We sell home security cameras under our own name and have them made under contract. Customers want one that goes and looks for itself, so we need a small tracked camera robot for indoor use, driven from a phone over Wi-Fi.

1. Volume is 60,000 a year. Unit cost, battery included, should stay under 30 US dollars.
2. No more than 130 mm long, 130 mm wide and 115 mm high, and no more than 450 g, to suit our gift box and postage band.
3. It drives on hard floors and short rugs at 0.12 m/s or more, turns on the spot, and crosses door strips 5 mm high.
4. While parked on its charging lead it must look all round the room, reaching any direction within 8 s, and from 5 degrees below level to 50 degrees above.
5. It also sees behind itself without turning. The owner must be able to hide the front camera and see that it is hidden.
6. It notices people moving in the dark, lights the scene in white, hears and speaks. Lamps may burn all night in a room at 25 °C.
7. It runs 4 hours on its own battery at a mean 4 W. It charges within 5 hours from a USB-C lead at 5 V, 1.5 A.
8. It takes a microSD card (15 x 11 x 1 mm). Card and reset button are reached without tools but stay covered.
9. It survives a hand leaning on top with 100 N, and a hand twisting any turning part about the upright axis with 0.25 N m.
10. Fingers must not reach gears or wiring in any position.
11. The maker is a plastics and rubber moulder with a board line and hand assembly. It has no two-colour moulding and no plastic welding, and its assemblers use hand screwdrivers.

## Design

### What the brief fixes first

Four hours at 4 W is 16 Wh. One 18650 cell of 2500 mAh holds 9.3 Wh and lasts 2.3 hours, so I need two in parallel: 5 Ah x 3.7 V = 18.5 Wh, or 4.6 hours.

Looking round on the charging lead rules out turning the whole robot on its tracks, because that winds up the lead. The head must turn on a body that stays still, with the USB-C socket in the body's rear wall.

The hand loads are far above the working loads. The robot weighs about 380 g, or 3.7 N, against 100 N from above.

### Two cells between two tracks

The pod frames stand 35.6 mm apart. Two cells side by side measure 37 mm, so they don't fit lengthwise. Widening the robot to the full 130 mm would make room. Then motor covers (23 mm), pack (67 mm) and pan motor (20 mm) would stand in one row of 110 mm before walls and socket, and the space inside the track loops would stay empty.

I lay the cells crosswise and let their ends enter pockets in the pod frames, inside the belts. The robot comes to 114 x 108 x 100.5 mm.

### Motors inside the sprockets

Two N20 gear motors, 24 mm long without their shafts, don't fit end to end in 35.6 mm either. Each gearbox therefore sits in a tube of the pod frame that reaches into the hollow sprocket. The motor's face is at x = 33.6 and the track's middle at 35.5, so the belt pulls close to the motor's bearing. A journal in the hub cap carries the sprocket's outer end. The tails sit in two round covers under the deck's front lip.

The sprocket has 19 teeth and the stretched track a pitch of 4.67 mm, so one turn moves 89 mm. At 100 rpm that is 0.148 m/s.

Turning on the spot drags the tracks sideways. Without road wheels the weight stands under the end wheels, 35 mm from the middle, so with friction of 1 the moment is 3.7 N x 35 mm = 130 N mm. Over a 71 mm track spacing that is 1.8 N per track, or 26 N mm at the 14.1 mm pitch radius. The motor is rated at 30 N mm.

The track is a rubber loop with 49 teeth, stretched 2% over its wheels. I leave out road wheels. Over a door strip the lower run rises about 1.4 mm, until its teeth slide on the smooth underside of the battery pocket. The guide horns stand off the track's middle and pass outside the pocket.

### Turning the head

The obvious place for the pan motor is on the pan axis. Between the cells' tops (25.0 mm) and the deck's underside (32.1 mm) there are 7.1 mm, and the motor's can is 15 mm high. Raising the head to the 115 mm limit would make room for the can, but its shaft would then stand where the wires must pass.

So the geared stepper stands behind the cells and drives a 52-tooth gear through a 26-tooth pinion, module 0.6. The gear's hollow neck runs in the deck and leaves a 9 mm bore for wires. From one end of the head's travel to the other is a whole turn, and it too must fit in 8 s. A stepper with the usual 1:64 gearbox gives 60 degrees/s, the head 30, and the turn would take 12 s. A larger pinion would need room behind the cells that isn't there, and a hand's twist would load the stepper's gears harder. The pan's stepper therefore has a 1:32 gearbox in the same can: its 120 degrees/s becomes 60, so a whole turn takes 6 s. Its 0.0125 N m becomes about 0.022 after losses. The head's friction on its PTFE washer is about 1.3 N x 0.1 x 15 mm = 2 N mm.

A hand's 0.25 N m puts 16 N on the teeth at the 15.6 mm pitch radius. Over the 2.7 mm of shared face width the pinion's tooth root sees about 16 / (2.7 x 0.6 x 0.34) = 29 MPa, which nylon carries (yield about 45 MPa when damp). The stepper must then give way.

A fixed stop would cost the width of its own lug. A short slider, pushed along by a lug on the gear, lets the head reach 181 degrees each way and then protects the wires.

### A face behind a slot

The head is a sphere 90 mm across with a slot about 31 mm wide. The face turns behind it. A whole ball of 42.4 mm radius would reach down to 13 mm above the floor, straight through the deck. I trim it to 35.6 mm wide and cut the chin flat, 14.2 mm below the tilt axis.

The same stepper type, here with the 1:64 gearbox, drives the tilt directly. The face weighs about 0.4 N; at 25 mm that is 10 N mm against 25. The 1:32 gearbox would leave only 12.5. The two steppers look alike, so the pan's lead is green and the tilt's blue.

Tilt runs from 6 degrees down to 84 up. The lens sees out up to 65. At 84 it is parked under the dome, which answers the need to hide it without a shutter. A fixed camera in the back of the bowl looks behind.

A flat chin leaves an opening under it that grows as the face tilts. A fixed apron would block the face, so a curved visor turns on its own pins in the yoke. Slots in the face's sides lead it, and its edge follows the chin.

### Light, motion and the card

Lamps, motion sensor, microphone and status light share one board behind the face. The sensor's cover is HDPE, because ABS and acrylic stop the heat rays it needs. The lamps run at 50 mA each. I estimate 65 °C beside them after a night at 25 °C, still to be tested.

The card goes in through a slit in the top of the face, under a soft TPU flap that also carries the reset button.

### Wires through a turning neck

The video processor sits in the face, next to its image sensor, so no fast picture signal passes the neck. Six thin wires do: 5 V and ground on two contacts each, and a serial link. About 46 mm of harness between two clips shares the 180 degrees of twist.

The harness's 6-way plug, 8 x 2.6 mm, passes the 9 mm bore. Its upper plug is 7-way, too wide for the other sockets on the main board. A wall of the deck, a screwed cover and a flange on the pinion keep the wires off the gears.

### Moulds, materials and the price

At 60,000 a year every housing is injection moulded. Most walls are 1.2 to 2 mm, with 0.6 to 1 degree of draft. Without two-colour moulding, each colour is a piece of its own: grey body, white fenders, black dome and face. Without welding, most joints are 2 mm thread-forming screws in 1.6 mm pilots, with glue for windows and caps.

ABS serves the housings. Acetal serves the wheels, pan gear, visor, slider and tilt pivot, which slide without grease.

The price decides three things. Pan and tilt use one stepper type, with two gearboxes. The steppers count from stops, without encoders. The fender is symmetrical front to rear, so one mould serves both sides.

### Building and opening it

The pan motor, power board and pack go into the chassis, and the two pod frames close over the pack's ends. Wheels, tracks and fenders follow. The face is built, lowered into the yoke, and held by its pivot and motor from outside. Yoke, bowl, dome and deck make up the head, which three screws from below fix to the chassis.

These three screws also free the head for service. Changing the pack means taking off the head and a pod, which is the price of its place.

### Check against the brief

1. Cost: not costed; the parts list must be priced before release. The shared stepper type, missing encoders and single fender mould serve it.
2. Size: met, 114 x 108 x 100.5 mm within 130 x 130 x 115. Mass: met on an estimate of 380 g against 450.
3. Speed: met on hard floors, 0.148 m/s at the motors' 100 rpm, where 0.12 needs 81; on rugs to be tested. Turning: met on torque, 26 N mm against 30. Door strips: to be tested; the lowest point between the tracks is the skid under the rear wall, 3 mm above the floor. A 5 mm strip clears the belly only while the tracks lift it, so the lower run's rise beside the pocket must be worked out; too much calls for skids there.
4. All round: met, 180 degrees each way, with 3 s from straight ahead and 6 s from one end of the travel to the other. Tilt: met, 6 down and 65 up with a view. In the last 3 degrees down the slot's rim shows in the picture's lower corners.
5. Rear view: met. Hiding the front camera: met at 84 degrees. The rear camera can't be hidden.
6. Functions: met up to about 40 degrees of tilt; above that, first the lamps and then the motion sensor go under the dome. Must they serve up to 50 degrees too? That takes a longer slot, which would uncover the parked lens, so I need the buyer's answer before the dome's mould is cut. The motion sensor's range is to be tested. Sound leaves only by gaps and vents, so loudness is to be tested, as is lamp heat.
7. Running time: not shown. Fresh cells give 4.6 hours by capacity, less the 3.2 V cut-off and ageing. A discharge test must show 4 hours, or the pack needs 3000 mAh cells. Charging: about 5 Ah / 1.6 A = 3.1 hours plus the slow end with the robot off; to be tested. If it draws 4 W meanwhile, at most 3.5 W are left and 18.5 Wh take over 5 hours, a miss: its draw on the lead must be cut.
8. Card and reset: met with the face fully down. At level the dome already covers the flap's rear corners, and further up it covers the rest. The socket throws the card out to about 3 mm above the flap's seat, so the grip on it is to be tested.
9. Twist: to be tested. The gear teeth carry it, but the bought stepper must give way without harm to its own gears at 125 N mm, ten times its torque; otherwise the pinion needs a slip clutch. Leaning: to be tested. The washer sees only about 0.2 MPa, but the deck is weak beside its neck bore, where only 5 to 7 mm of width is left on each side and the stop's groove thins it to 1.3 mm. The wall round the gears stiffens it there. The stress must be worked out, with the fenders' share once the bowl sinks 0.5 mm onto them; if too high, the deck needs ribs.
10. Fingers: gears are enclosed and the visor covers the chin; to be tested with a test finger.
11. Maker's limits: met, with one colour to a piece, no welds and hand-driven screws.

design.py (build123d, millimetres) builds the pieces and their assembly, and ends with product, the parts list, where each made piece names the folder of its shop programs. Its other words: bodies: what moves as one, the first standing still; joins: how the copies of a body hold; joints: a tree, each at 0 in the pose drawn; stops: copies that meet at the end of a range; loops: pins that close a linkage; couples: gears, screws, belts and cables; followers: pushed along until they touch; rolls: how it runs on the floor; cables: drawn only; order: each copy with the way it comes from, and how far; show: about six seconds of the product at work; along: threaded on before the wire is fixed; pushed: stays until it is moved on; limbs: a latch, tab or flap that bends as part of its piece; yearly: how many are made in a year; spec: the ratings, loads, sizes and flows of such a product; drives: what moves each axis; tools: tool points with their payload. Part 1 of 3:

FILE: design.py
"""Tracked home security camera robot: two track pods, a deck, a panning head and a tilting face."""

import functools
import math

from build123d import *

# The front is toward -y and +x is the robot's left.

X, Y, Z = Vector(1, 0, 0), Vector(0, 1, 0), Vector(0, 0, 1)
SIDES = (1, -1)
FAR = 200  # longer than any piece

# Moulding and thread-forming screws
DRAFT, DEEP_DRAFT = 1, 0.6
WALL, THIN_WALL = 1.5, 1.2
GAP = 0.1  # seam between two mouldings
PLAY = 0.25  # on the diameter of a moulded bearing
END_PLAY = 0.3  # along a wheel or a bearing
DIMPLE = 0.4  # sinks a gate's scar under a face that runs close to another
GRIP = 0.05  # a push fit takes out rattle only: each piece so fitted is also shut in, and keyed if it carries torque
FOAM_T, FOAM_SQUEEZE = 1, 0.3
SCREW_D, SCREW_HEAD, SCREW_HEAD_H = 2, 3.8, 1.66
SHORT_SCREW_L, SCREW_L, LONG_SCREW_L = 5, 6, 8
PILOT, PILOT_L, CLEAR = 1.6, 5.6, 2.3
BOSS, COUNTERBORE, TOWER = 4.4, 4.4, 6.6

# Head, about its centre
HEAD_R, HEAD_Z, HEAD_WALL = 45, 55.5, 2
BOWL_FOOT = -20.7
BOWL_FLOOR = BOWL_FOOT + WALL
SLOT_HALF, SLOT_ENDS, SLOT_FLARE, SLOT_BREAK, BREAK_ANGLE = 15.6, (9, 52), 13, 0.3, 55  # ends: elevation of the two centres
TONGUE_R, TONGUE_Z = 19, 5.4  # the dome's rim below the seam
ARCH_R, REAR_LENS_Z = 10.5, -3.5
REAR_LAMP_X, REAR_LAMP_Z, COLLAR_D, COLLAR_BORE = 14.3, -7.4, 8.2, 5.4
LIP_H, LIP_T, LIP_FROM = 1.5, 0.9, 21  # locating lip between bowl and dome
DOME_SCREWS, DOME_SCREW_Z = [(a * 31.3, b * 17) for a in SIDES for b in SIDES], 11

# Face, about the head's centre
FACE_R, FACE_WALL = 42.4, 1.9
FACE_HALF, CHIN = 17.8, 14.2  # sides and chin of the trimmed ball
BEZEL_D, WINDOW_D, BEZEL_H, WINDOW_T, LENS_HOLE = 13.6, 11.4, 1.2, 1.1, 10.4
FRONT_SEAT, REAR_SEAT = 40.7, 43.4  # bezel seats from the centre
SENSOR_Z, SENSOR_PIT, SENSOR_D, SENSOR_CROWN, SENSOR_WALL = 15.5, 10.4, 8.2, 7.5, 0.8
LAMP_X, LAMP_Z, LAMP_D, LAMP_RIM = 10.1, 15.1, 7.7, 36.4
PIPE_X, PIPE_Z, PIPE_D, PIPE_TIP = 11.2, 7, 3, 40.1
MIC_X, MIC_Z, MIC_HOLE = -12.4, -0.6, 1.2
FLAP_W, FLAP_Y, FLAP_T, FLAP_CORNER = 23, (-25, -12.5), 1, 2
MARK_AT, MARK, MARK_DEPTH = (-4.7, -17.5), (11.6, 2.4), 0.25  # the long hollow in the flap
SCOOP_X, SCOOP_Y, SCOOP_W, SCOOP_DEPTH = 0.6, -21.8, 9, 0.7
RESET_X, RESET_Y, RESET_D, RESET_ROOT, SLIT = 8.2, -18.1, 2.8, -23.6, 0.7

# Inside the face
BOARD_T, MAIN_T = 1, 1.2
LAMP_BOARD_Y, MAIN_BOARD_Y = -32.5, -19.6  # front faces
FLANGE_T, PIPE_SEAT, PIPE_COLLAR = 1, -37, 3.8
LENSLETS, LENSLET_PITCH, LENSLET_R, LENSLET_SAG = 6, 2.2, 2.8, 0.3  # a ring of six round a middle one; each focuses at 3.8
CARD_SLIT, SLIT_LEAD, CARD_NECK_Z, FUNNEL_H = (11.5, 1.2), (0.5, 1), 34, 2.8  # the slit passes a microSD card 11 x 1
NAIL_NOTCH, NAIL_GAP, SCOOP_WALL = (5.4, 2.2), 0.5, 0.7
FLAP_PEGS, PEG_D, PEG_BARB, PEG_L = [(4.4, -23.3), (0, -15)], 2, 0.3, 2.4
TETHER_AT, TETHER_D, TETHER_L, TETHER_HEAD = (-9.4, -22.4), 1.6, 8, 2.8
TETHER_TAIL, TETHER_PAD = 10, 3.8  # pliers draw the tether's head through its hole by the tail
LAMP_SCREWS = [(s * 5.6, 8.3) for s in SIDES]
MAIN_SCREW = (12.8, 23.5)
CHIN_SCREWS, BROW_SCREWS = [(s * 12.6, -9) for s in SIDES], [(s * 13.2, 33.8) for s in SIDES]
BROW_SEAT = -3  # where the upper screws join the two shells
HUMP_BACK, HUMP_TOP, HUMP_R, HUMP_CORNER, HUMP_WALL = 12, 22, 15.5, 2.5, 1.8
FACE_VENT, FACE_VENT_PITCH, FACE_VENTS, FACE_VENT_Z = (1.6, 4.4), 3.2, 5, (-6.5, 36)  # a low row and a high row of slots
EAR_R, EAR_T = 6.8, 3.4  # the back shell's bearing ears
SPEAKER_Z, SPEAKER_SEAT = 8.6, 1.1
GRILLE_HOLE, GRILLE_PITCH = 2, 3.2
ANTENNA, ANTENNA_Z = (20, 8, 0.2), 29
HOLDER_W, HOLDER_H, HOLDER_PITCH, LENS_THREAD = 15, 11, 18, 12  # M12 x 0.5 lens mount
LENS_FRONT, LENS_L, LENS_GLASS = 40.3, 16, 8.6

# Yoke and tilt axis
TILT_RANGE = (-6, 84)  # the lens looks out as far as 65; the rest of the travel parks it under the dome, for privacy
CHEEK_X, CHEEK_T, CHEEK_R, CHEEK_FACE = 19.6, 2.5, 36.6, 24
CHEEK_OUTLINE = ((-31, BOWL_FLOOR), (27, BOWL_FLOOR), (26.9, -14), (17.5, -12), (17, 11), (-9, CHEEK_R), (-30, CHEEK_R))
YOKE_TIES, YOKE_FEET, YOKE_FOOT_Z = ((-30, -16), (11, 26.5)), [(a * 24.6, b * 23) for a in SIDES for b in SIDES], -14.7
TILT_PAD_X, TILT_PAD_Y = 13.8, (-26, 16)
PIVOT_D, PIVOT_BORE, PIVOT_L, PIVOT_SLIT, PIVOT_FLANGE, CHEEK_SLOT = 9, 6.8, 9.5, 2.2, 1.8, 4
LINE_AT, LINE_TAPE, YOKE_CLIP_Y = (6.5, 22.5), (5, 7), 13  # the tilt motor's line socket, and the clip of the harness

# Visor, which shuts the slot under the chin
VISOR_AT, VISOR_R, VISOR_T, VISOR_SPAN, VISOR_EDGE = (-9, 8), 26.2, 1.1, 140, 0.8
VISOR_IN, VISOR_OUT, VISOR_RIM_R, VISOR_HUB_R = 18.1, 19.3, 19.5, 2.6  # its two side plates
CRANK_R, CRANK_D, CRANK_TIP, CRANK_SLOT_Z, CRANK_SLOT_END = 20, 2.4, 16.3, -6, -33.2  # its pins, and their slots in the face
DOWEL_D, DOWEL_L, DRIVER_WAY = 2, 6, (8.4, 4.4, 1.8)  # driver's slots: length, width, and place off the crown

# Geared stepper 20BYJ, for pan and tilt
CAN_D, CAN_H, CAN_OFFSET = 20, 15, 6
LUG_PITCH, LUG_W, LUG_T = 25, 4.6, 0.8
STEP_SHAFT, STEP_FLATS, STEP_SHAFT_L, STEP_FLATS_L, STEP_BOSS_H = 5, 3, 10, 6, 1.5
LEAD_COVER, LEAD_ANGLE = (3, 5.6, 6), 60

# Floor and back of the bowl
VENT, VENT_R, VENT_STEP, VENTS = (8, 1.8), 30.5, 7, 5  # four groups of slots
REAR_BOARD_Y, REAR_SCREWS, COLLAR_Y = 35.7, [(s * 7.4, -9.4) for s in SIDES], 36.7

# Pods
TRACK_X, AXLE_Y, AXLE_Z = 35.5, 35, 16
POD_IN, POD_OUT = 17.8, 54
FENDER_R, FENDER_Y, SKIRT_Z, FENDER_BLEND, INNER_BLEND = 24, 33, 16, 4, 2
SEAT_R, SEAT_FLARE, SEAT_T = 40.4, 30, 1.1  # the dish in which the bowl turns
SIDE_IN, SIDE_OUT, RECESS_TOP, RECESS_HALF = 50.2, 52.2, 29.6, 29
RING_Z, RING_R, RING_ROUND = 17, 13.3, 1.5
CAP_D, CAP_T, CAP_SEAT, CAP_ROUND = 14.6, 1.2, 51.6, 1.3
RELIEF_FOOT, RELIEF_TOP, RELIEF_Z, RELIEF_H = (30, 16), (24.5, 13.6), (11.3, 20.5), 1.6  # the trapezoid; lower and upper widths
RELIEF_CORNER, RELIEF_ROUND = 1.5, 0.5
COVER_R, COVER_END, COVER_FLANGE, COVER_BLEND, COVER_SCREW_Z = 11.6, 4.2, 12.5, 0.7, 8.4
BELT_HALF, BELT_R, BELT_EDGE_R, BELT_CROWN_R = 13.4, 13.2, 14.2, 14.6
BARS, BAR_HALF, BAR_FLAT, BAR_W, BAR_END_R = 30, 11.2, 7, 4.2, 15

# Inside the pods
BELT_TEETH, WHEEL_TEETH, TOOTH_W, TOOTH_H = 49, 19, 1.8, 1.1
GUIDE_X, GUIDE_W, GUIDE_H = 2, 2.4, 2  # the horns stand off the middle, and so pass outside the pack's pocket
STRETCH = 0.02  # the wheels stretch the track by this much, to about 2.5 N in each run
WHEEL_HALF, WHEEL_RIM, HUB_D, SOCKET_END, SPINDLE_D = 11.5, 1.1, 6, 44.8, 4
SPOKES, SPOKE_T, SPOKE_H = 6, 1, 5
FRAME_T, FRAME_R = 2, 12.6
MOTOR_W, MOTOR_H, MOTOR_GEARS, MOTOR_CAN, MOTOR_FACE = 12, 10, 9, 15, 33.6  # N20
MOTOR_SHAFT, MOTOR_FLAT, MOTOR_SHAFT_L, MOTOR_BOSS, MOTOR_HOLES = 3, 2.5, 10, 4, 9
AXLE_D, AXLE_L, AXLE_FROM, POST_END = 3, 32, 19.3, 26.5
BUSH_D, BUSH_L = 5.8, 2.2
LUG_X, LUG_Y, LUG_H = 14.9, 16.6, 4.8
LUG_Z = AXLE_Z + FRAME_R + GAP
FRAME_SCREWS = [(-20.8, 8.3), (-20.8, 23.3), (41.7, 8.3)]
CELL_D, CELL_L, CELL_Y, CELL_Z, PACK_L = 18.4, 65, 9.3, 15.8, 67  # two 18650
CELL_PLAY, PACK_PAD = 0.2, (30, 12)

# Deck and chassis
DECK_Z, DECK_FRONT, LIP_Z, LIP_ROUND, DECK_WING, WING_Z = 34.3, -41.3, 28.3, 0.25, 19.7, 32.3
BELLY_Z, TUB_FRONT, TUB_REAR, TUB_WALL = 3.9, -23, 45.1, 1.8
SKID, SKID_Y = (4.6, 6, 0.9), 41.1
USB_X, USB_SHELL, USB_L = -7.5, (8.94, 3.26), 6.8  # USB-C receptacle
SWITCH_X, SWITCH_WINDOW, SWITCH_WINDOW_Z = 4.1, (6.2, 5.5), 23.9

# Inside the chassis
DECK_T = 2.2
DECK_UNDER, TUB_FLOOR = DECK_Z - DECK_T, BELLY_Z + THIN_WALL
POWER_Z, POWER_HALF, POWER_Y, POWER_WINGS = 22, 16.2, (19.6, 43.1), (17.3, 32.9)  # wings: half width, and rear end
FRONT_POST, FRONT_POST_Z, FRONT_SEAT_T, REAR_POSTS = (0, -22.2), 26.5, 3, [(s * 13.8, 35.3) for s in SIDES]
REAR_SIDE_Y, SIDE_WALL, COLUMN_W, DECK_SKIRT = 33, 1.45, 4.2, 3
MOTOR_WIRE_X, MOTOR_WIRE_Z, MOTOR_WIRE_WAY = 8.5, 21, 3
SILL_H, SILL_DIP = 6, (12.2, 1.1)  # the sills along the floor; half length and height of their low middle
DECK_VENT, DECK_VENT_PITCH, DECK_VENTS = (20, 1.8), 3.2, 3
SWITCH_Y, KNOB_EAR = 39.8, (9.6, 3.6, 1.2)

# Pan axis
PAN_RANGE = (-180, 180)
MODULE, PAN_TEETH, PINION_TEETH, GEAR_W, GEAR_Z, BACKLASH = 0.6, 52, 26, 3, 28.6, 0.1
CAN_SEAT = 0.3
PAN_MOTOR_Y, PAN_MOTOR_Z = MODULE * (PAN_TEETH + PINION_TEETH) / 2, TUB_FLOOR - CAN_SEAT + CAN_H
NECK_D, SPIGOT_D, NECK_BORE, NECK_SCREW_R, NECK_BOSS_H = 25, 22, 9, 7.8, 5
STOP_WAY, STOP_H, WASHER_D = (13.7, 16.5), 1, 35  # radii of the groove and the slot in the deck
LUG_HALF, SLIDER_HALF, OVERRUN = 8, 12, 1  # degrees
KEY_W, KEY_H = 2, 1  # clocks the bowl on the gear
GEAR_TOP, WASHER_T = GEAR_Z + GEAR_W, HEAD_Z + BOWL_FOOT - DECK_Z
SLIDER_TRAVEL, PINION_TOP = PAN_RANGE[1] + OVERRUN - 180 + LUG_HALF + SLIDER_HALF, GEAR_TOP - END_PLAY
GUARD_Z, GUARD_T, GUARD_GAP, GUARD_WALL, GUARD_COLLAR = 27.1, 1.2, 0.35, 1.1, 1.6  # the case round the two gears
GUARD_SCREWS = [(s * 8.8, s * 16.6) for s in SIDES]
HARNESS_D, CLIP, CLIP_SQUEEZE = 1.8, (1, 3, 2), 0.2  # six high-flex wires of 30 AWG (40 x 0.04 copper alloy) in FEP; clip: each jaw's size
HARNESS_ANGLE, LOOP_X, LOOP_Y, CLIP_X = -30, 9.6, -15.2, -1.2  # its free loop under the gear cover: the way out of the neck, side, front and clip

# Plugs: pitch, width over the ways, thickness and length of the socket, length of the plug behind it
SH, PICO_LOCK = (1, 2, 2.9, 4.25, 2), (2, 4, 2, 7.6, 2)

# Places on the boards, in each board's own plane
HARNESS_AT, PACK_AT, PAN_AT, MOTOR_PLUGS = (-8.3, 21.2), (10.2, 21.6), (-12.7, 30.3), [(s * 5.2, 34.6) for s in SIDES]
USB_Y, SHAFT_WAY, PAN_LEAD_WAY = 41.3, (5.8, 28.3), (1.3, 4, 25.2)  # the notch for the pan motor's lead: depth, width, place
USB_TAB = (14, 11, 0.3)  # carries the socket out to the face of the rear wall
MAIN_OUTLINE = ((15.6, -12.3), (15.6, 27.1), (10.8, 32.6), (7.9, 34))
LINK_AT, REAR_LINK_AT, TILT_AT, SOUND_AT, RADIO_AT = (-5.1, -3), (6.6, 3), (-4.6, 3), (9.5, 9.6), (-12.6, 15.5)
CARD_SOCKET, CARD_SOCKET_X, CARD_MOUTH_Z, CARD_WAY = (13.85, 15.95, 1.68), -0.4, 33.3, (11.2, 1, 14.2)  # the body stands off the card's middle
RESET_SWITCH_Z, HEADER_AT = 30.7, (12, -0.8)
LAMP_BOARD_R, LAMP_BOARD_HALF, LAMP_BOARD_FOOT, LENS_WAY = 23.3, 15.8, -5, 14
REAR_HALF, REAR_Z, REAR_CORNER, REAR_PLUG_X = 18.2, (-12.2, 2.2), 2.5, 2.6
CAMERA_W, CAMERA_D, CAMERA_FRONT = 8.5, 9.6, 42.2

# Loudspeaker 20 x 4
SPEAKER_D = 20  # outside diameter
SPEAKER_H = 4  # depth over all
SPEAKER_RIM = 1.6  # width of the gasket on the rim
SPEAKER_RIM_H = 0.5  # gasket thickness
SPEAKER_TRAY = 2  # basket depth, rim to floor
SPEAKER_FLOOR = 14.6  # diameter of the basket's floor
SPEAKER_CUP = 10  # magnet cup diameter
SPEAKER_VENT = 1.6  # vents in the floor

# Power switch
SLIDE_SWITCH_L = 8.5  # body length along the travel
SLIDE_SWITCH_W = 3.7  # body width
SLIDE_SWITCH_H = 3.5  # body height, along the lever
SLIDE_SWITCH_TURN = 90  # 0: lever up from the board, 90: lever level with the board
SLIDE_SWITCH_MID = 1.85  # height of the body's middle above the board
SLIDE_SWITCH_LEVER = 4  # how far the lever stands out
SLIDE_SWITCH_LEVER_X = 2  # lever size along the travel
SLIDE_SWITCH_LEVER_Y = 1.5  # lever size across
SLIDE_SWITCH_TRAVEL = 2  # travel from one position to the next
SLIDE_SWITCH_WAYS = 2  # positions
SLIDE_SWITCH_PINS = [[-2.5, 0], [0, 0], [2.5, 0]]  # pins' places on the board, x and y
SLIDE_SWITCH_PEGS = []  # x of the frame's solder legs, if it has them
SLIDE_SWITCH_PIN = 0.6  # pin width


def tan(degrees):
    return math.tan(math.radians(degrees))


def polar(r, degrees):
    return r * math.cos(math.radians(degrees)), r * math.sin(math.radians(degrees))


def pins(spots, way, d, length, draft=DRAFT, mode=Mode.ADD):
    """Round bosses from each spot along way, d across at the spot and narrowing by the draft."""
    with Locations(*[Plane(spot, z_dir=way) for spot in spots]):
        foot = (Align.CENTER, Align.CENTER, Align.MIN)
        if draft:
            Cone(d / 2, d / 2 - length * tan(draft), length, align=foot, mode=mode)
        else:
            Cylinder(d / 2, length, align=foot, mode=mode)


def holes(spots, way, d, length, draft=0):
    pins(spots, way, d, length, draft, Mode.SUBTRACT)


def ribs(spots, way, size, length, draft=DRAFT, mode=Mode.ADD):
    """Oblong ribs from each spot along way; size is across x first, or across y for a rib along x."""
    for spot in spots:
        with BuildSketch(Plane(spot, Y if abs(way.X) else X, way)) as foot:
            Rectangle(*size)
        extrude(foot.sketch, length, dir=way, taper=draft, mode=mode)


def block(x, y, z, mode=Mode.ADD):
    """A box between two values on each axis."""
    with Locations((sum(x) / 2, sum(y) / 2, sum(z) / 2)):
        Box(abs(x[1] - x[0]), abs(y[1] - y[0]), abs(z[1] - z[0]), mode=mode)


def outline(*corners, mode=Mode.ADD):
    """A polygon in the sketch at hand."""
    turn = sum(a[0] * b[1] - a[1] * b[0] for a, b in zip(corners, corners[1:] + corners[:1]))
    Polygon(*(corners if turn > 0 else corners[::-1]), align=None, mode=mode)


def both(*corners):
    """The right half of an outline, completed by its mirror image."""
    return (*corners, *[(-u, v) for u, v in corners[::-1]])


def at_x(x, spots):
    return [(x, y, z) for y, z in spots]


def at_y(y, spots):
    return [(x, y, z) for x, z in spots]


def at_z(z, spots):
    return [(x, y, z) for x, y in spots]


ALL = (-FAR, FAR)


# ---------------------------------------------------------------- track pods, drawn for the left side

WHEELS, RINGS = [[(y, z) for y in (-AXLE_Y, AXLE_Y)] for z in (AXLE_Z, RING_Z)]
WHEEL_X = TRACK_X + GUIDE_X  # the middle of the wheels' grooves
BELT_Y = AXLE_Y / (1 + STRETCH)  # centres of the track's two ends, as moulded
BELT_PITCH = 4 * BELT_Y / (BELT_TEETH - WHEEL_TEETH)
PITCH_R, BELT_L = BELT_PITCH * WHEEL_TEETH / math.tau, BELT_PITCH * BELT_TEETH  # in the middle of the band
HUB_END = CAP_SEAT - BUSH_L - END_PLAY
COVER_SCREWS = [(-AXLE_Y, AXLE_Z + s * COVER_SCREW_Z) for s in SIDES]
MOTOR_SCREWS = [(-AXLE_Y + s * MOTOR_HOLES / 2, AXLE_Z) for s in SIDES]
FENDER_SCREWS = [(LUG_X, s * LUG_Y) for s in SIDES]


def capsule(radius, blend=0):
    """The fender's roof and its two noses, above the skirt; blend rounds it into the outer side."""
    with BuildPart() as roof:
        with BuildSketch(Plane.XZ.offset(FENDER_Y)) as section:
            with Locations((TRACK_X, SKIRT_Z)):
                Circle(radius)
            outline((POD_IN - 1, SKIRT_Z), (POD_OUT, SKIRT_Z), (POD_OUT, FAR), (POD_IN - 1, FAR), mode=Mode.INTERSECT)
            if blend:
                fillet(section.vertices().group_by(Axis.X)[-1].sort_by(Axis.Y)[-1], blend)
        extrude(amount=-2 * FENDER_Y)
        nose = revolve(section.sketch, Axis((0, -FENDER_Y, SKIRT_Z), X), 90)
        mirror(nose, Plane.XZ)
    return roof.part


def frame_window():
    """The opening in the fender's inner side."""
    with BuildSketch(Plane.YZ) as window:
        with Locations((0, AXLE_Z)):
            SlotCenterToCenter(2 * AXLE_Y, 2 * (FRAME_R + GAP))
            Rectangle(2 * (AXLE_Y + FRAME_R + GAP), AXLE_Z, align=(Align.CENTER, Align.MAX))
    return window.sketch


def bowl_room(wall=0):
    """The dish in which the bowl turns, with a wall round it."""
    floor, foot = DECK_Z - wall, SEAT_R + wall * tan(45 - SEAT_FLARE / 2)
    with BuildPart() as room:
        with BuildSketch(Plane.YZ):
            outline((0, floor), (foot, floor), (foot + FENDER_R * tan(SEAT_FLARE), floor + FENDER_R), (0, floor + FENDER_R))
        revolve(axis=Axis.Z)
    return room.part


def fender_room(wall):
    """The room over the track, open downward; the floor of the dish parts it from the head."""
    lean = FAR * tan(DEEP_DRAFT)
    inner, outer = POD_IN + wall, SIDE_IN + WALL - wall
    with BuildPart() as room:
        add(capsule(FENDER_R - wall))
        block(ALL, ALL, (0, SKIRT_Z))
        with BuildSketch(Plane.XZ):
            outline((inner - lean, SKIRT_Z - FAR), (outer + lean, SKIRT_Z - FAR), (outer - lean, SKIRT_Z + FAR), (inner + lean, SKIRT_Z + FAR))
        extrude(amount=FAR / 2, both=True, mode=Mode.INTERSECT)
        add(bowl_room(SEAT_T * wall / WALL), mode=Mode.SUBTRACT)
    return room.part


@functools.cache
def make_fender():
    with BuildPart() as fender:
        add(capsule(FENDER_R, FENDER_BLEND))
        split(bisect_by=Plane((POD_IN, 0, SKIRT_Z), z_dir=(1, 0, -tan(DEEP_DRAFT))))
        fillet(fender.faces().sort_by(Axis.X)[0].edges().filter_by(lambda e: e.center().Z > SKIRT_Z + 1), INNER_BLEND)
        # side panel, sunk between two wheel rings
        block((SIDE_IN - 1, SIDE_OUT), (-AXLE_Y, AXLE_Y), (RING_Z - RING_R + GAP, SKIRT_Z))
        block((SIDE_OUT, FAR), (-RECESS_HALF, RECESS_HALF), (0, RECESS_TOP), Mode.SUBTRACT)
        with BuildPart() as rings:
            pins(at_x(SIDE_IN - 1, RINGS), X, 2 * RING_R, POD_OUT - SIDE_IN + 1 + GAP / 2, 0)
            fillet(rings.edges().filter_by(GeomType.CIRCLE).group_by(Axis.X)[-1], RING_ROUND)
        # raised trapezoid with round shoulders
        with BuildPart() as relief:
            for x, (lower, upper), inset in ((SIDE_OUT, RELIEF_FOOT, 0), (SIDE_OUT + RELIEF_H, RELIEF_TOP, 0.4)):
                with BuildSketch(Plane.YZ.offset(x)) as section:
                    outline(*both((lower / 2, RELIEF_Z[0] + inset), (upper / 2, RELIEF_Z[1] - inset)))
                    fillet(section.vertices().group_by(Axis.Y)[-1], RELIEF_CORNER)
            loft()
            fillet(relief.faces().sort_by(Axis.X)[-1].edges(), RELIEF_ROUND)
        add(fender_room(WALL), mode=Mode.SUBTRACT)
        # seats of the hub caps
        holes(at_x(CAP_SEAT, RINGS), X, CAP_D + 2 * GAP, 5)
        fillet(fender.edges().filter_by(GeomType.CIRCLE).filter_by(lambda e: abs(e.radius - CAP_D / 2 - GAP) < 0.01).group_by(Axis.X)[-1], CAP_ROUND)
        holes(at_x(CAP_SEAT, WHEELS), -X, BUSH_D + GAP, 3)
        # the inner side closes on the pod frame
        extrude(frame_window(), POD_IN + 2 * FRAME_T, mode=Mode.SUBTRACT)
        # two lugs under the deck
        pins(at_z(LUG_Z, FENDER_SCREWS), Z, BOSS, THIN_WALL, 0)
        for _, y in FENDER_SCREWS:
            block((LUG_X, POD_IN + 1), (y - BOSS / 2, y + BOSS / 2), (LUG_Z, LUG_Z + THIN_WALL))
        holes(at_z(LUG_Z, FENDER_SCREWS), Z, CLEAR, THIN_WALL)
        add(bowl_room(), mode=Mode.SUBTRACT)
    return fender.part


@functools.cache
def make_hub_cap():
    """Glued into the fender; its bush, below its middle, is the wheel's outer bearing and shuts the axle in."""
    bush = [(0, AXLE_Z - RING_Z, 0)]
    with BuildPart() as cap:
        pins([(0, 0, 0)], Z, CAP_D, CAP_T, 0)
        fillet(cap.edges().sort_by(Axis.Z)[-1], 0.3)
        pins(bush, -Z, BUSH_D, BUSH_L, 0)
        holes(bush, -Z, AXLE_D + PLAY, BUSH_L)
        chamfer(cap.edges().group_by(Axis.Z)[0].sort_by(SortBy.RADIUS)[0], 0.3)
    return cap.part


def frame_rooms(start, wall=0):
    """The rooms of the gear motor and of the pack's end, from x = start, with a wall round them."""
    play = 2 * (GAP + wall + (MOTOR_FACE - start) * tan(DEEP_DRAFT))
    with BuildPart() as rooms:
        with BuildSketch(Plane.YZ.offset(start)):
            with Locations(WHEELS[0]):
                RectangleRounded(MOTOR_W + play, MOTOR_H + play, 0.35 + wall)
        extrude(amount=MOTOR_FACE + wall - start, taper=DEEP_DRAFT)
        with BuildSketch(Plane.YZ.offset(start)):
            with Locations((0, CELL_Z)):
                SlotCenterToCenter(2 * CELL_Y, CELL_D + play + 2 * (CELL_PLAY - GAP))
        extrude(amount=PACK_L / 2 + FOAM_T - FOAM_SQUEEZE + wall - start, taper=DEEP_DRAFT)
    return rooms.part


@functools.cache
def make_left_frame():
    outer = POD_IN + FRAME_T
    with BuildPart() as frame:
        with BuildSketch(Plane.YZ.offset(POD_IN)):
            with Locations((0, AXLE_Z)):
                SlotCenterToCenter(2 * AXLE_Y, 2 * FRAME_R)
        extrude(amount=FRAME_T)
        # pilot for the motor cover
        with BuildSketch(Plane.YZ.offset(POD_IN)):
            with Locations(WHEELS[0]):
                Circle(COVER_R - THIN_WALL - GAP)
                Rectangle(FAR, 2 * COVER_SCREW_Z - TOWER - 2 * GAP, mode=Mode.INTERSECT)
        extrude(amount=-0.8)
        # tube that carries the gear motor inside the sprocket, and pocket for the end of the pack, whose smooth underside is the track's skid
        add(frame_rooms(outer, THIN_WALL))
        add(frame_rooms(POD_IN - 1), mode=Mode.SUBTRACT)
        holes(at_x(MOTOR_FACE, WHEELS[:1]), X, MOTOR_BOSS + 0.2, THIN_WALL)
        holes(at_x(MOTOR_FACE, MOTOR_SCREWS), X, 1.8, THIN_WALL)
        pins(at_x(outer, COVER_SCREWS), X, BOSS - 0.2, PILOT_L - 1)
        ribs(at_x(outer, [(y, (z * 3 + AXLE_Z) / 4 + math.copysign(0.6, z - AXLE_Z)) for y, z in COVER_SCREWS]), X, (3.4, 2), PILOT_L - 1)
        holes(at_x(POD_IN, COVER_SCREWS), X, PILOT, PILOT_L, DEEP_DRAFT)
        # post of the idler's axle
        pins(at_x(outer, WHEELS[1:]), X, HUB_D + 0.4, POST_END - outer)
        holes(at_x(AXLE_FROM, WHEELS[1:]), X, AXLE_D - GRIP, POST_END)
        holes(at_x(POST_END, WHEELS[1:]), -X, AXLE_D + 0.2, 2.7, 2.5)  # lead-in
        # lugs for the fender and holes for the chassis screws
        ribs([(POD_IN, y, LUG_Z - LUG_H / 2) for _, y in FENDER_SCREWS], -X, (BOSS - 0.2, LUG_H), POD_IN - LUG_X + BOSS / 2, DEEP_DRAFT)
        holes(at_z(LUG_Z, FENDER_SCREWS), -Z, PILOT, PILOT_L)
        holes(at_x(POD_IN, FRAME_SCREWS), X, CLEAR, FRAME_T)
    return frame.part


@functools.cache
def make_right_frame():
    with BuildPart() as frame:
        add(mirror(make_left_frame(), Plane.YZ, mode=Mode.PRIVATE))
    return frame.part


def lead_way():
    """The way out of the motor cover for the leads."""
    with BuildPart() as way:
        ribs([(COVER_R, 0, 0)], Z, (8, 2 * COVER_SCREW_Z - 4), POD_IN - COVER_END - 2.4)
    return way.part


@functools.cache
def make_motor_cover():
    """A cup along z, its rim on z = 0; the screws lie along y."""
    length = POD_IN - COVER_END
    screws = [(0, s * COVER_SCREW_Z) for s in SIDES]
    with BuildPart() as cover:
        pins([(0, 0, 0)], Z, 2 * COVER_R + 0.2, length, DEEP_DRAFT)
        chamfer(cover.edges().sort_by(Axis.Z)[-1], 0.2)
        pins([(0, 0, 0)], Z, 2 * COVER_FLANGE, 0.4, 0)
        fillet(cover.edges().filter_by(GeomType.CIRCLE).group_by(Axis.Z)[1].sort_by(SortBy.RADIUS)[0], COVER_BLEND)
        with BuildPart(mode=Mode.SUBTRACT):
            pins([(0, 0, 0)], Z, 2 * (COVER_R - THIN_WALL), length - THIN_WALL, DEEP_DRAFT)
            holes(at_z(0, screws), Z, TOWER - 0.2, length, -DEEP_DRAFT)
        holes(at_z(WALL, screws), Z, COUNTERBORE - 0.4, length, -DEEP_DRAFT)
        holes(at_z(0, screws), Z, CLEAR, WALL)
        add(lead_way(), mode=Mode.SUBTRACT)
    return cover.part


def on_belt(s):
    """The place at s along the belt's pitch line: x across the belt, z outward from the line between the axles."""
    straight, turn = 2 * BELT_Y, math.pi * PITCH_R
    half, s = divmod(s % BELT_L, straight + turn)
    return Rot(180 * half, 0, 0) * Pos(0, BELT_Y - min(s, straight), 0) * Rot(math.degrees(max(s - straight, 0) / PITCH_R), 0, 0)


@functools.cache
def make_track():
    """About the middle between the axles, unstretched and so drawn a little into its wheels."""
    with BuildPart(mode=Mode.PRIVATE) as bar:
        with BuildSketch(Plane.XZ):
            outline(*both((BAR_HALF, BELT_EDGE_R), (BAR_HALF - 0.3, BAR_END_R), (BAR_FLAT, AXLE_Z)))
        extrude(amount=BAR_W, both=True)
        with BuildSketch(Plane.YZ):
            outline(*both((BAR_W / 2 + 0.2, BELT_EDGE_R - 0.2), (BAR_W / 2 - 0.4, AXLE_Z + 0.2)))
        extrude(amount=BELT_HALF, both=True, mode=Mode.INTERSECT)
    with BuildPart(mode=Mode.PRIVATE) as tooth:  # driving tooth
        for x, half, high in ((0, BELT_HALF - 0.3, TOOTH_H), (GUIDE_X, GUIDE_W / 2, GUIDE_H)):
            with BuildSketch(Plane.YZ.offset(x)):
                outline(*both((TOOTH_W / 2 + 0.04, BELT_R + 0.2), (TOOTH_W / 2 - 0.2 * high, BELT_R - high)))
            extrude(amount=half, both=True)
    with BuildPart() as track:
        with BuildSketch(Plane.XZ.offset(BELT_Y)) as section:
            outline(*both((BELT_HALF, BELT_R), (BELT_HALF, BELT_EDGE_R), (BAR_HALF + 0.4, BELT_CROWN_R)))
        extrude(amount=-2 * BELT_Y)
        revolve(section.sketch, Axis((0, -BELT_Y, 0), X), 180)
        add(track.part.rotate(Axis.X, 180))
        with Locations(*[on_belt(2 * BELT_Y + math.pi * PITCH_R / 2 + k * BELT_L / BARS) for k in range(BARS)]):
            add(bar.part)
        with Locations(*[on_belt(k * BELT_PITCH) for k in range(BELT_TEETH)]):
            add(tooth.part)
    return track.part


TIP_R = BELT_R + STRETCH * PITCH_R
ROOT_R, GROOVE_R, GROOVE_HALF = TIP_R - TOOTH_H - 0.2, TIP_R - GUIDE_H - 0.3, GUIDE_W / 2 + 0.3


def wheel_rim(web):
    """Toothed rim with a groove for the guide horns, along z about the groove's middle."""
    tip, root, groove, neck, step = TIP_R, ROOT_R, GROOVE_R, GROOVE_HALF, 360 / WHEEL_TEETH
    gap = [(tip, (TOOTH_W + 0.5) / 2), (root, TOOTH_W / 2 - 0.05)]
    corners = [polar(r, 90 + k * step + s * math.degrees(w / r)) for k in range(WHEEL_TEETH) for s, pair in ((-1, gap), (1, gap[::-1])) for r, w in pair]
    with BuildPart() as rim:
        Cylinder(groove, 2 * neck)
        for face, way in ((web[0], -1), (web[1], 1)):
            end = WHEEL_HALF - way * GUIDE_X
            with BuildSketch(Plane.XY.offset(way * neck)):
                outline(*corners)
            with BuildSketch(Plane.XY.offset(way * end)):
                outline(*corners)
                offset(amount=(neck - end) * tan(DEEP_DRAFT), kind=Kind.INTERSECTION)
            loft(ruled=True)
            with BuildSketch(Plane.XZ):
                bore = [(groove - WHEEL_RIM, face), (groove - WHEEL_RIM + 0.1, way * (neck + 1.2)), (root - WHEEL_RIM - 0.25, way * (neck + 2.4)), (root - WHEEL_RIM - 0.1, way * end)]
                outline((0, face), *bore, (0, way * end))
            revolve(axis=Axis.Z, mode=Mode.SUBTRACT)
        with BuildSketch(Plane.XY.offset(web[1])):
            with PolarLocations(groove - 0.05, SPOKES):
                Rectangle(groove - HUB_D / 2 + 0.5, SPOKE_T, align=(Align.MAX, Align.CENTER))
        extrude(amount=SPOKE_H, taper=DRAFT)
    return rim.part


SPROCKET_WEB = MOTOR_FACE + 3 - WHEEL_X


@functools.cache
def make_sprocket():
    end, shoulder = SOCKET_END - WHEEL_X, HUB_END - WHEEL_X
    with BuildPart() as sprocket:
        add(wheel_rim((SPROCKET_WEB, SPROCKET_WEB + WALL)))
        pins([(0, 0, SPROCKET_WEB)], Z, HUB_D, end - SPROCKET_WEB)
        pins([(0, 0, end)], Z, SPINDLE_D, shoulder - end, DEEP_DRAFT)
        pins([(0, 0, shoulder)], Z, AXLE_D, AXLE_FROM + AXLE_L - HUB_END, 0)  # journal in the hub cap
        chamfer(sprocket.edges().sort_by(Axis.Z)[-1], 0.3)
        holes([(0, 0, AXLE_FROM + AXLE_L - WHEEL_X)], -Z, 1.8, DIMPLE, 30)
        with BuildSketch(Plane.XY.offset(SPROCKET_WEB)):  # the N20's D shaft
            Circle((MOTOR_SHAFT - GRIP) / 2)
            with Locations((0, MOTOR_FLAT - MOTOR_SHAFT / 2)):
                Rectangle(MOTOR_SHAFT, MOTOR_SHAFT, align=(Align.CENTER, Align.MIN), mode=Mode.SUBTRACT)
        extrude(amount=MOTOR_FACE + MOTOR_SHAFT_L - WHEEL_X - SPROCKET_WEB, mode=Mode.SUBTRACT)
        holes([(0, 0, SPROCKET_WEB)], Z, MOTOR_SHAFT + 0.6, 0.4, 45)
    return sprocket.part


@functools.cache
def make_idler():
    start, end = POST_END + END_PLAY - WHEEL_X, HUB_END - WHEEL_X
    with BuildPart() as idler:
        add(wheel_rim((-WALL / 2, WALL / 2)))
        pins([(0, 0, 0)], Z, HUB_D, end)
        pins([(0, 0, 0)], -Z, HUB_D, -start)
        holes([(0, 0, 0)], Z, AXLE_D + PLAY, end, -DEEP_DRAFT)
        holes([(0, 0, 0)], -Z, AXLE_D + PLAY, -start, -DEEP_DRAFT)
    return idler.part


# ---------------------------------------------------------------- chassis, deck and pan gears

POWER_TOP = POWER_Z + BOARD_T
USB_Z, LEVER_Z = POWER_TOP + USB_SHELL[1] / 2, POWER_TOP + SLIDE_SWITCH_MID
PAN_MOTOR_SCREWS = [(s * LUG_PITCH / 2, PAN_MOTOR_Y + CAN_OFFSET) for s in SIDES]
NECK_SCREWS = [polar(NECK_SCREW_R, a) for a in (30, 150, 270)]
GEARS = [((0, y), MODULE * (teeth / 2 + 1)) for y, teeth in ((0, PAN_TEETH), (PAN_MOTOR_Y, PINION_TEETH))]  # centres and tip radii
GUARD_TOP = GUARD_Z + GUARD_T
WING = ((POD_IN, WING_Z), (DECK_WING, DECK_Z - 0.3), (DECK_WING, DECK_Z))  # the deck's edge lies over the fender's shoulder


TOWERS = (([FRONT_POST], FRONT_POST_Z, FRONT_SEAT_T), (REAR_POSTS, POWER_Z, THIN_WALL))  # places, top, wall under the screw's head

@functools.cache
def make_chassis():
    with BuildPart() as tub:
        block((-POD_IN, POD_IN), (TUB_FRONT, TUB_REAR), (BELLY_Z, TUB_FLOOR))
        for y, top in ((TUB_FRONT, DECK_UNDER), (TUB_REAR - TUB_WALL, DECK_Z)):
            lean = (top - TUB_FLOOR) * tan(DEEP_DRAFT)
            with BuildSketch(Plane.YZ):
                outline((y, TUB_FLOOR), (y + TUB_WALL, TUB_FLOOR), (y + TUB_WALL - lean, top), (y + lean, top))
            extrude(amount=DECK_WING, both=True)
        # two sills stiffen the floor and dip under the pack
        with BuildPart():
            front, rear, (half, low) = FRAME_SCREWS[0][0], REAR_SIDE_Y + 1, SILL_DIP
            ribs([(s * POD_IN, (front + rear) / 2, TUB_FLOOR) for s in SIDES], Z, (2 * SIDE_WALL, rear - front), SILL_H, DEEP_DRAFT)
            with BuildSketch(Plane.YZ):
                outline(*both((half, TUB_FLOOR + low), (half + 1.4 * SILL_H, TUB_FLOOR + low + SILL_H)))
            extrude(amount=FAR, both=True, mode=Mode.SUBTRACT)
        # short side walls and the columns that take the pods' screws
        for s in SIDES:
            ribs([(s * POD_IN, (REAR_SIDE_Y + TUB_REAR - 1) / 2, TUB_FLOOR)], Z, (2 * SIDE_WALL, TUB_REAR - 1 - REAR_SIDE_Y), DECK_UNDER - TUB_FLOOR, DEEP_DRAFT)
            for y, z in FRAME_SCREWS[1:]:
                ribs([(s * POD_IN, y, TUB_FLOOR)], Z, (2 * PILOT_L, COLUMN_W), z + BOSS / 2 - TUB_FLOOR, DEEP_DRAFT)
        with BuildSketch(Plane.XZ):
            outline(*both((POD_IN, 0), *WING))
        extrude(amount=FAR, both=True, mode=Mode.INTERSECT)
        for s in SIDES:
            holes(at_x(s * POD_IN, FRAME_SCREWS), -s * X, PILOT, PILOT_L - 1)
        # ways for the motor leads and for the deck's front boss
        for x, z, wide in ((MOTOR_WIRE_X, MOTOR_WIRE_Z, MOTOR_WIRE_WAY), (-MOTOR_WIRE_X, MOTOR_WIRE_Z, MOTOR_WIRE_WAY), (0, FRONT_POST_Z, BOSS + 0.4)):
            with BuildSketch(Plane.XZ.offset(-TUB_FRONT + 1)):
                outline((x - wide / 2, z), (x + wide / 2, z), (x + wide / 2 + 0.2, DECK_Z), (x - wide / 2 - 0.2, DECK_Z))
            extrude(amount=-TUB_WALL - 2, mode=Mode.SUBTRACT)
        # seats of the pan motor and the power board
        holes([(0, PAN_MOTOR_Y + CAN_OFFSET, TUB_FLOOR)], -Z, CAN_D + 2 * GAP, CAN_SEAT)
        pins(at_z(TUB_FLOOR, PAN_MOTOR_SCREWS), Z, BOSS, PAN_MOTOR_Z - LUG_T - TUB_FLOOR, DEEP_DRAFT)
        holes(at_z(PAN_MOTOR_Z, PAN_MOTOR_SCREWS), -Z, PILOT, PILOT_L + 1.4, DEEP_DRAFT)
        ribs([((x + u) / 2, (y + v) / 2 - 0.4, TUB_FLOOR) for (x, y), (u, v) in zip(PAN_MOTOR_SCREWS, REAR_POSTS)], Z, (3, 2.6), CAN_H - 1.5, DEEP_DRAFT)
        for x, high in ((POWER_HALF - 1, POWER_Z - TUB_FLOOR), (POWER_HALF, SILL_H)):
            ribs([(s * x, POWER_Y[0] + 2, TUB_FLOOR) for s in SIDES], Z, (WALL, 3.4), high, DEEP_DRAFT)
        # towers of the three deck screws; the front one shows between the motor covers
        for spots, top, seat in TOWERS:
            pins(at_z(top, spots), -Z, TOWER - 0.3, top - BELLY_Z, -DEEP_DRAFT)
            holes(at_z(top - seat, spots), -Z, COUNTERBORE - 0.2, top, -DEEP_DRAFT)
            holes(at_z(top, spots), -Z, CLEAR, seat)
        # USB-C and switch openings, and the skid under the rear wall
        with BuildSketch(Plane.XZ.offset(-TUB_REAR)):
            with Locations((USB_X, USB_Z)):
                SlotOverall(USB_SHELL[0] + 0.3, USB_SHELL[1] + 0.3)
            with Locations((SWITCH_X, SWITCH_WINDOW_Z)):
                RectangleRounded(*SWITCH_WINDOW, 0.4)
        extrude(amount=TUB_WALL + 0.2, mode=Mode.SUBTRACT)
        ribs([(0, SKID_Y, BELLY_Z)], -Z, SKID[:2], SKID[2], 10)
    return tub.part


def stop_sector(z, middle, half, play=0):
    """A part of the stop's way round the pan axis, half degrees to each side of an angle; narrower by play on each side."""
    with BuildSketch(Plane.XY.offset(z)) as sector:
        Circle(STOP_WAY[1] - play)
        Circle(STOP_WAY[0] + play, mode=Mode.SUBTRACT)
        if half < 90:
            outline((0, 0), polar(FAR, middle - half), polar(FAR, middle + half), mode=Mode.INTERSECT)
    return sector.sketch


@functools.cache
def make_stop_slider():
    """The gear's lug pushes it to either end of its slot in the deck: so the head makes a whole turn, and no more.."""
    with BuildPart() as slider:
        extrude(stop_sector(0, -90, SLIDER_HALF, PLAY / 2), DECK_Z - END_PLAY - GEAR_TOP)
    return slider.part


@functools.cache
def make_deck():
    end = TUB_REAR - TUB_WALL + 0.15
    with BuildPart() as deck:
        block(ALL, (DECK_FRONT, end), (DECK_UNDER, DECK_Z))
        with BuildSketch(Plane.YZ):  # front lip
            lean = (DECK_Z - LIP_Z) * tan(DRAFT)
            outline((DECK_FRONT, DECK_UNDER), (DECK_FRONT + lean, LIP_Z), (DECK_FRONT + WALL, LIP_Z), (DECK_FRONT + WALL + lean, DECK_UNDER))
        extrude(amount=FAR, both=True)
        fillet(deck.edges().filter_by(Axis.X).group_by(Axis.Z)[-1].sort_by(Axis.Y)[0], LIP_ROUND)
        for s in SIDES:  # skirts above the motor covers
            block((s * (POD_IN - WALL), s * FAR), (DECK_FRONT + 1, TUB_FRONT), (DECK_UNDER - DECK_SKIRT, DECK_UNDER))
        with BuildSketch(Plane.XZ):
            outline(*both((POD_IN - 0.2, LIP_Z), (POD_IN - GAP, WING_Z - GAP), *WING[1:]))
        extrude(amount=FAR, both=True, mode=Mode.INTERSECT)
        # wall round both gears, with the bosses of their cover
        for wall, draft, mode in ((GUARD_WALL, DRAFT, Mode.ADD), (0, -DRAFT, Mode.SUBTRACT)):
            with BuildSketch(Plane.XY.offset(DECK_UNDER)):
                for spot, tip in GEARS:
                    with Locations(spot):
                        Circle(tip + GUARD_GAP + wall)
                if wall:
                    with Locations(*GUARD_SCREWS):
                        Circle(BOSS / 2)
            extrude(amount=GUARD_TOP - DECK_UNDER, taper=draft, mode=mode)
        holes(at_z(GUARD_TOP, GUARD_SCREWS), Z, PILOT, SHORT_SCREW_L - 0.2, DEEP_DRAFT)
        # pan bearing, groove for the gear's lug and slot for the stop slider
        holes([(0, 0, DECK_UNDER)], Z, NECK_D + PLAY, DECK_T)
        holes([(0, 0, DECK_UNDER)], Z, NECK_D + PLAY + 0.6, 0.3, 45)
        extrude(stop_sector(DECK_UNDER, 0, 180), GEAR_TOP + STOP_H + END_PLAY + GAP - DECK_UNDER, mode=Mode.SUBTRACT)
        extrude(stop_sector(DECK_UNDER, -90, SLIDER_HALF + SLIDER_TRAVEL), DECK_T, mode=Mode.SUBTRACT)
        # slots under the bowl's vents open them to the free air behind the lip
        with BuildSketch(Plane.XY.offset(DECK_UNDER)):
            with Locations((0, -VENT_R)), GridLocations(1, DECK_VENT_PITCH, 1, DECK_VENTS):
                SlotOverall(*DECK_VENT)
        extrude(amount=DECK_T, mode=Mode.SUBTRACT)
        # three screw bosses
        for spots, foot in (([FRONT_POST], FRONT_POST_Z), (REAR_POSTS, POWER_TOP)):
            pins(at_z(DECK_UNDER, spots), -Z, BOSS, DECK_UNDER - foot, DEEP_DRAFT)
            holes(at_z(foot, spots), Z, PILOT, DECK_UNDER - foot, DEEP_DRAFT)
    return deck.part


def harness_clip(plane):
    """Two jaws that stand on the plane and grip the harness, which runs along its y."""
    with BuildPart() as clip:
        for s in SIDES:
            with BuildSketch(plane):
                with Locations((s * (HARNESS_D - CLIP_SQUEEZE + CLIP[0]) / 2, 0)):
                    Rectangle(*CLIP[:2])
            extrude(amount=CLIP[2])
    return clip.part


@functools.cache
def make_gear_cover():
    """Shuts the gears off from the wires."""
    (_, gear), (pinion, tip) = GEARS
    with BuildPart() as cover:
        with BuildSketch():
            Circle(gear + GUARD_GAP + GUARD_WALL - GAP)
            with Locations(*GUARD_SCREWS):
                Circle(BOSS / 2)
                Circle(CLEAR / 2, mode=Mode.SUBTRACT)
            with Locations(pinion):
                Circle(tip + GUARD_GAP, mode=Mode.SUBTRACT)
        extrude(amount=GUARD_T)
        pins([(0, 0, GUARD_T)], Z, NECK_BORE + 2 * GUARD_WALL, GUARD_COLLAR, 0)
        holes([(0, 0, 0)], Z, NECK_BORE, GUARD_T + GUARD_COLLAR)
        fillet(cover.edges().filter_by(GeomType.CIRCLE).filter_by(lambda e: abs(e.radius - NECK_BORE / 2) < 0.01), 0.5)
        add(harness_clip(Plane((CLIP_X, LOOP_Y, 0), Y, -Z)))
    return cover.part


def gear_outline(teeth, first):
    """Involute teeth of 20 degrees; first: the angle of one tooth's middle."""
    pitch = MODULE * teeth / 2
    base, tip, root = pitch * math.cos(math.radians(20)), pitch + MODULE, pitch - 1.25 * MODULE
    involute = lambda r: math.degrees(math.tan(a := math.acos(min(base / r, 1))) - a)
    half = lambda r: math.degrees((math.pi * MODULE - BACKLASH) / 4 / pitch) + involute(pitch) - involute(r)
    with BuildSketch() as gear:
        with BuildLine():
            for k in range(teeth):
                middle = first + k * 360 / teeth
                for s in SIDES:
                    ThreePointArc(*[polar(r, middle + s * half(r)) for r in (root, pitch, tip)])
                Line(polar(tip, middle - half(tip)), polar(tip, middle + half(tip)))
                Line(polar(root, middle + half(root)), polar(root, middle + 360 / teeth - half(root)))
        make_face()
    return gear.sketch


@functools.cache
def make_pan_gear():
    """Its upper face on z = 0."""
    neck = HEAD_Z + BOWL_FOOT - GEAR_TOP
    with BuildPart() as gear:
        extrude(gear_outline(PAN_TEETH, 90), -GEAR_W)
        holes([(0, 0, -GEAR_W)], Z, MODULE * (PAN_TEETH - 2.5) - 2 * WALL, GEAR_W - THIN_WALL, DRAFT)
        pins([(0, 0, 0)], Z, NECK_D, neck - GAP, 0)
        chamfer(gear.edges().sort_by(Axis.Z)[-1], 0.3)
        pins([(0, 0, 0)], Z, NECK_D + 2.4, DECK_UNDER - GEAR_TOP - END_PLAY, 0)  # shoulder under the deck
        extrude(stop_sector(0, 90, LUG_HALF, END_PLAY), STOP_H)
        holes([(0, 0, 0)], Z, SPIGOT_D + PLAY, neck)
        holes([(0, -(NECK_D + SPIGOT_D) / 4, neck - GAP)], -Z, 3, DIMPLE, 30)
        block((-SPIGOT_D / 2 - 0.5, KEY_H - SPIGOT_D / 2), (-KEY_W / 2, KEY_W / 2), (0, KEY_H))
        holes([(0, 0, 0)], -Z, NECK_BORE, GEAR_W)
        fillet(gear.edges().filter_by(GeomType.CIRCLE).filter_by(lambda e: abs(e.radius - NECK_BORE / 2) < 0.01).sort_by(Axis.Z)[0], 0.5)
        holes(at_z(0, NECK_SCREWS), -Z, CLEAR, GEAR_W)
    return gear.part


def shaft_socket(plane):
    """A push fit on the stepper's shaft with its two flats."""
    with BuildSketch(plane) as socket:
        Circle((STEP_SHAFT - GRIP) / 2)
        Rectangle(STEP_SHAFT, STEP_FLATS, mode=Mode.INTERSECT)
    return socket.sketch


@functools.cache
def make_pinion():
    """Its upper face on z = 0.."""
    foot = PAN_MOTOR_Z + STEP_SHAFT_L - STEP_FLATS_L - PINION_TOP
    with BuildPart() as pinion:
        extrude(gear_outline(PINION_TEETH, -90 + 180 / PINION_TEETH), -GEAR_W)
        pins([(0, 0, -GEAR_W)], -Z, MODULE * (PINION_TEETH + 2) + GAP, GUARD_T, 0)  # a smooth flange closes the gear case under it
        holes([(0, 0, -GEAR_W - GUARD_T)], Z, MODULE * (PINION_TEETH - 2.5) - 2 * THIN_WALL, GEAR_W + GUARD_T - WALL, DRAFT)
        pins([(0, 0, 0)], -Z, STEP_SHAFT + 2.6, -foot)
        pins([(0, 0, 0)], Z, STEP_FLATS, DECK_UNDER - PINION_TOP - END_PLAY, 0)  # a pip under the deck keeps it on its shaft
        holes([(0, 0, DECK_UNDER - PINION_TOP - END_PLAY)], -Z, 2, DIMPLE, 30)
        extrude(shaft_socket(Plane.XY.offset(foot)), STEP_FLATS_L + 0.2, mode=Mode.SUBTRACT)
    return pinion.part


KNOB_Y, KNOB_L = TUB_REAR - TUB_WALL, 3.2


@functools.cache
def make_switch_knob():
    """Along y from its back, about the lever."""
    low = SWITCH_WINDOW_Z - LEVER_Z
    with BuildPart() as knob:
        ribs([(0, 0, low)], Y, (SWITCH_WINDOW[0] - SLIDE_SWITCH_TRAVEL - 0.2, SWITCH_WINDOW[1] - 0.3), KNOB_L)
        fillet(knob.edges().filter_by(lambda e: e.center().Y > 0.1), 0.3)
        ribs([(0, 0, 0)], Y, (SLIDE_SWITCH_LEVER_X - GRIP, SLIDE_SWITCH_LEVER_Y - GRIP), SWITCH_Y + SLIDE_SWITCH_H / 2 + SLIDE_SWITCH_LEVER - KNOB_Y, 0, Mode.SUBTRACT)
        # two ears behind the wall keep it in its window
        wide, high, thick = KNOB_EAR
        foot = POWER_TOP + END_PLAY - LEVER_Z
        for s in SIDES:
            block((s * (SLIDE_SWITCH_LEVER_X / 2 + 0.05), s * wide / 2), (-thick, 0), (foot, foot + high))
    return knob.part


# ---------------------------------------------------------------- head, about its centre

REAR_WAY = Vector(0, math.sqrt(HEAD_R**2 - REAR_LENS_Z**2), REAR_LENS_Z).normalized()
REAR_LAMPS = [(s * REAR_LAMP_X, REAR_LAMP_Z) for s in SIDES]
TILT_SCREWS = [(s * LUG_PITCH / 2, CAN_OFFSET) for s in SIDES]
NECK_FOOT = GEAR_TOP - HEAD_Z


def slot():
    """The window in which the face shows: flared walls, a broken outer edge and round ends."""
    edge = math.sqrt(HEAD_R**2 - SLOT_HALF**2)
    wall = [(SLOT_HALF - deep * tan(SLOT_FLARE), deep - edge) for deep in (5, SLOT_BREAK)]
    with BuildSketch() as half:
        outline((0, 5 - edge), *wall, (wall[1][0] + 4 * tan(BREAK_ANGLE), wall[1][1] - 4), (0, wall[1][1] - 4))
    with BuildPart() as window:
        low, high = [half.sketch.rotate(Axis.X, -a) for a in SLOT_ENDS]
        revolve(high, Axis.X, SLOT_ENDS[1] - SLOT_ENDS[0])
        mirror(about=Plane.YZ)
        for face, a, s in ((low, SLOT_ENDS[0], 1), (high, SLOT_ENDS[1], -1)):
            revolve(face, Axis((0, 0, 0), Vector(0, -1, 0).rotate(Axis.X, -a) * -s), 180)
    return window.part


@functools.cache
def make_dome():
    with BuildPart() as dome:
        Sphere(HEAD_R)
        with BuildPart(mode=Mode.SUBTRACT):
            Sphere(HEAD_R - HEAD_WALL)
            holes(at_z(DOME_SCREW_Z, DOME_SCREWS), Z, BOSS - 0.2, HEAD_R, -DEEP_DRAFT)  # screw bosses
        holes(at_z(DOME_SCREW_Z, DOME_SCREWS), Z, PILOT, 2 * PILOT_L, DEEP_DRAFT)
        with BuildPart(mode=Mode.SUBTRACT):  # all below the seam but the tongue round the slot
            block(ALL, ALL, (-FAR, 0))
            holes([(0, 0, TONGUE_Z)], -Y, 2 * TONGUE_R, FAR)
        holes([(0, 0, REAR_LENS_Z)], Y, 2 * (ARCH_R + GAP), FAR)
        with BuildPart(mode=Mode.SUBTRACT):  # rebate for the bowl's lip
            pins([(0, 0, 0)], Z, 2 * (HEAD_R - HEAD_WALL + LIP_T + GAP), LIP_H + 0.2, 3)
            block((-LIP_FROM + 0.2, LIP_FROM - 0.2), ALL, ALL, Mode.SUBTRACT)
        add(slot(), mode=Mode.SUBTRACT)
    return dome.part
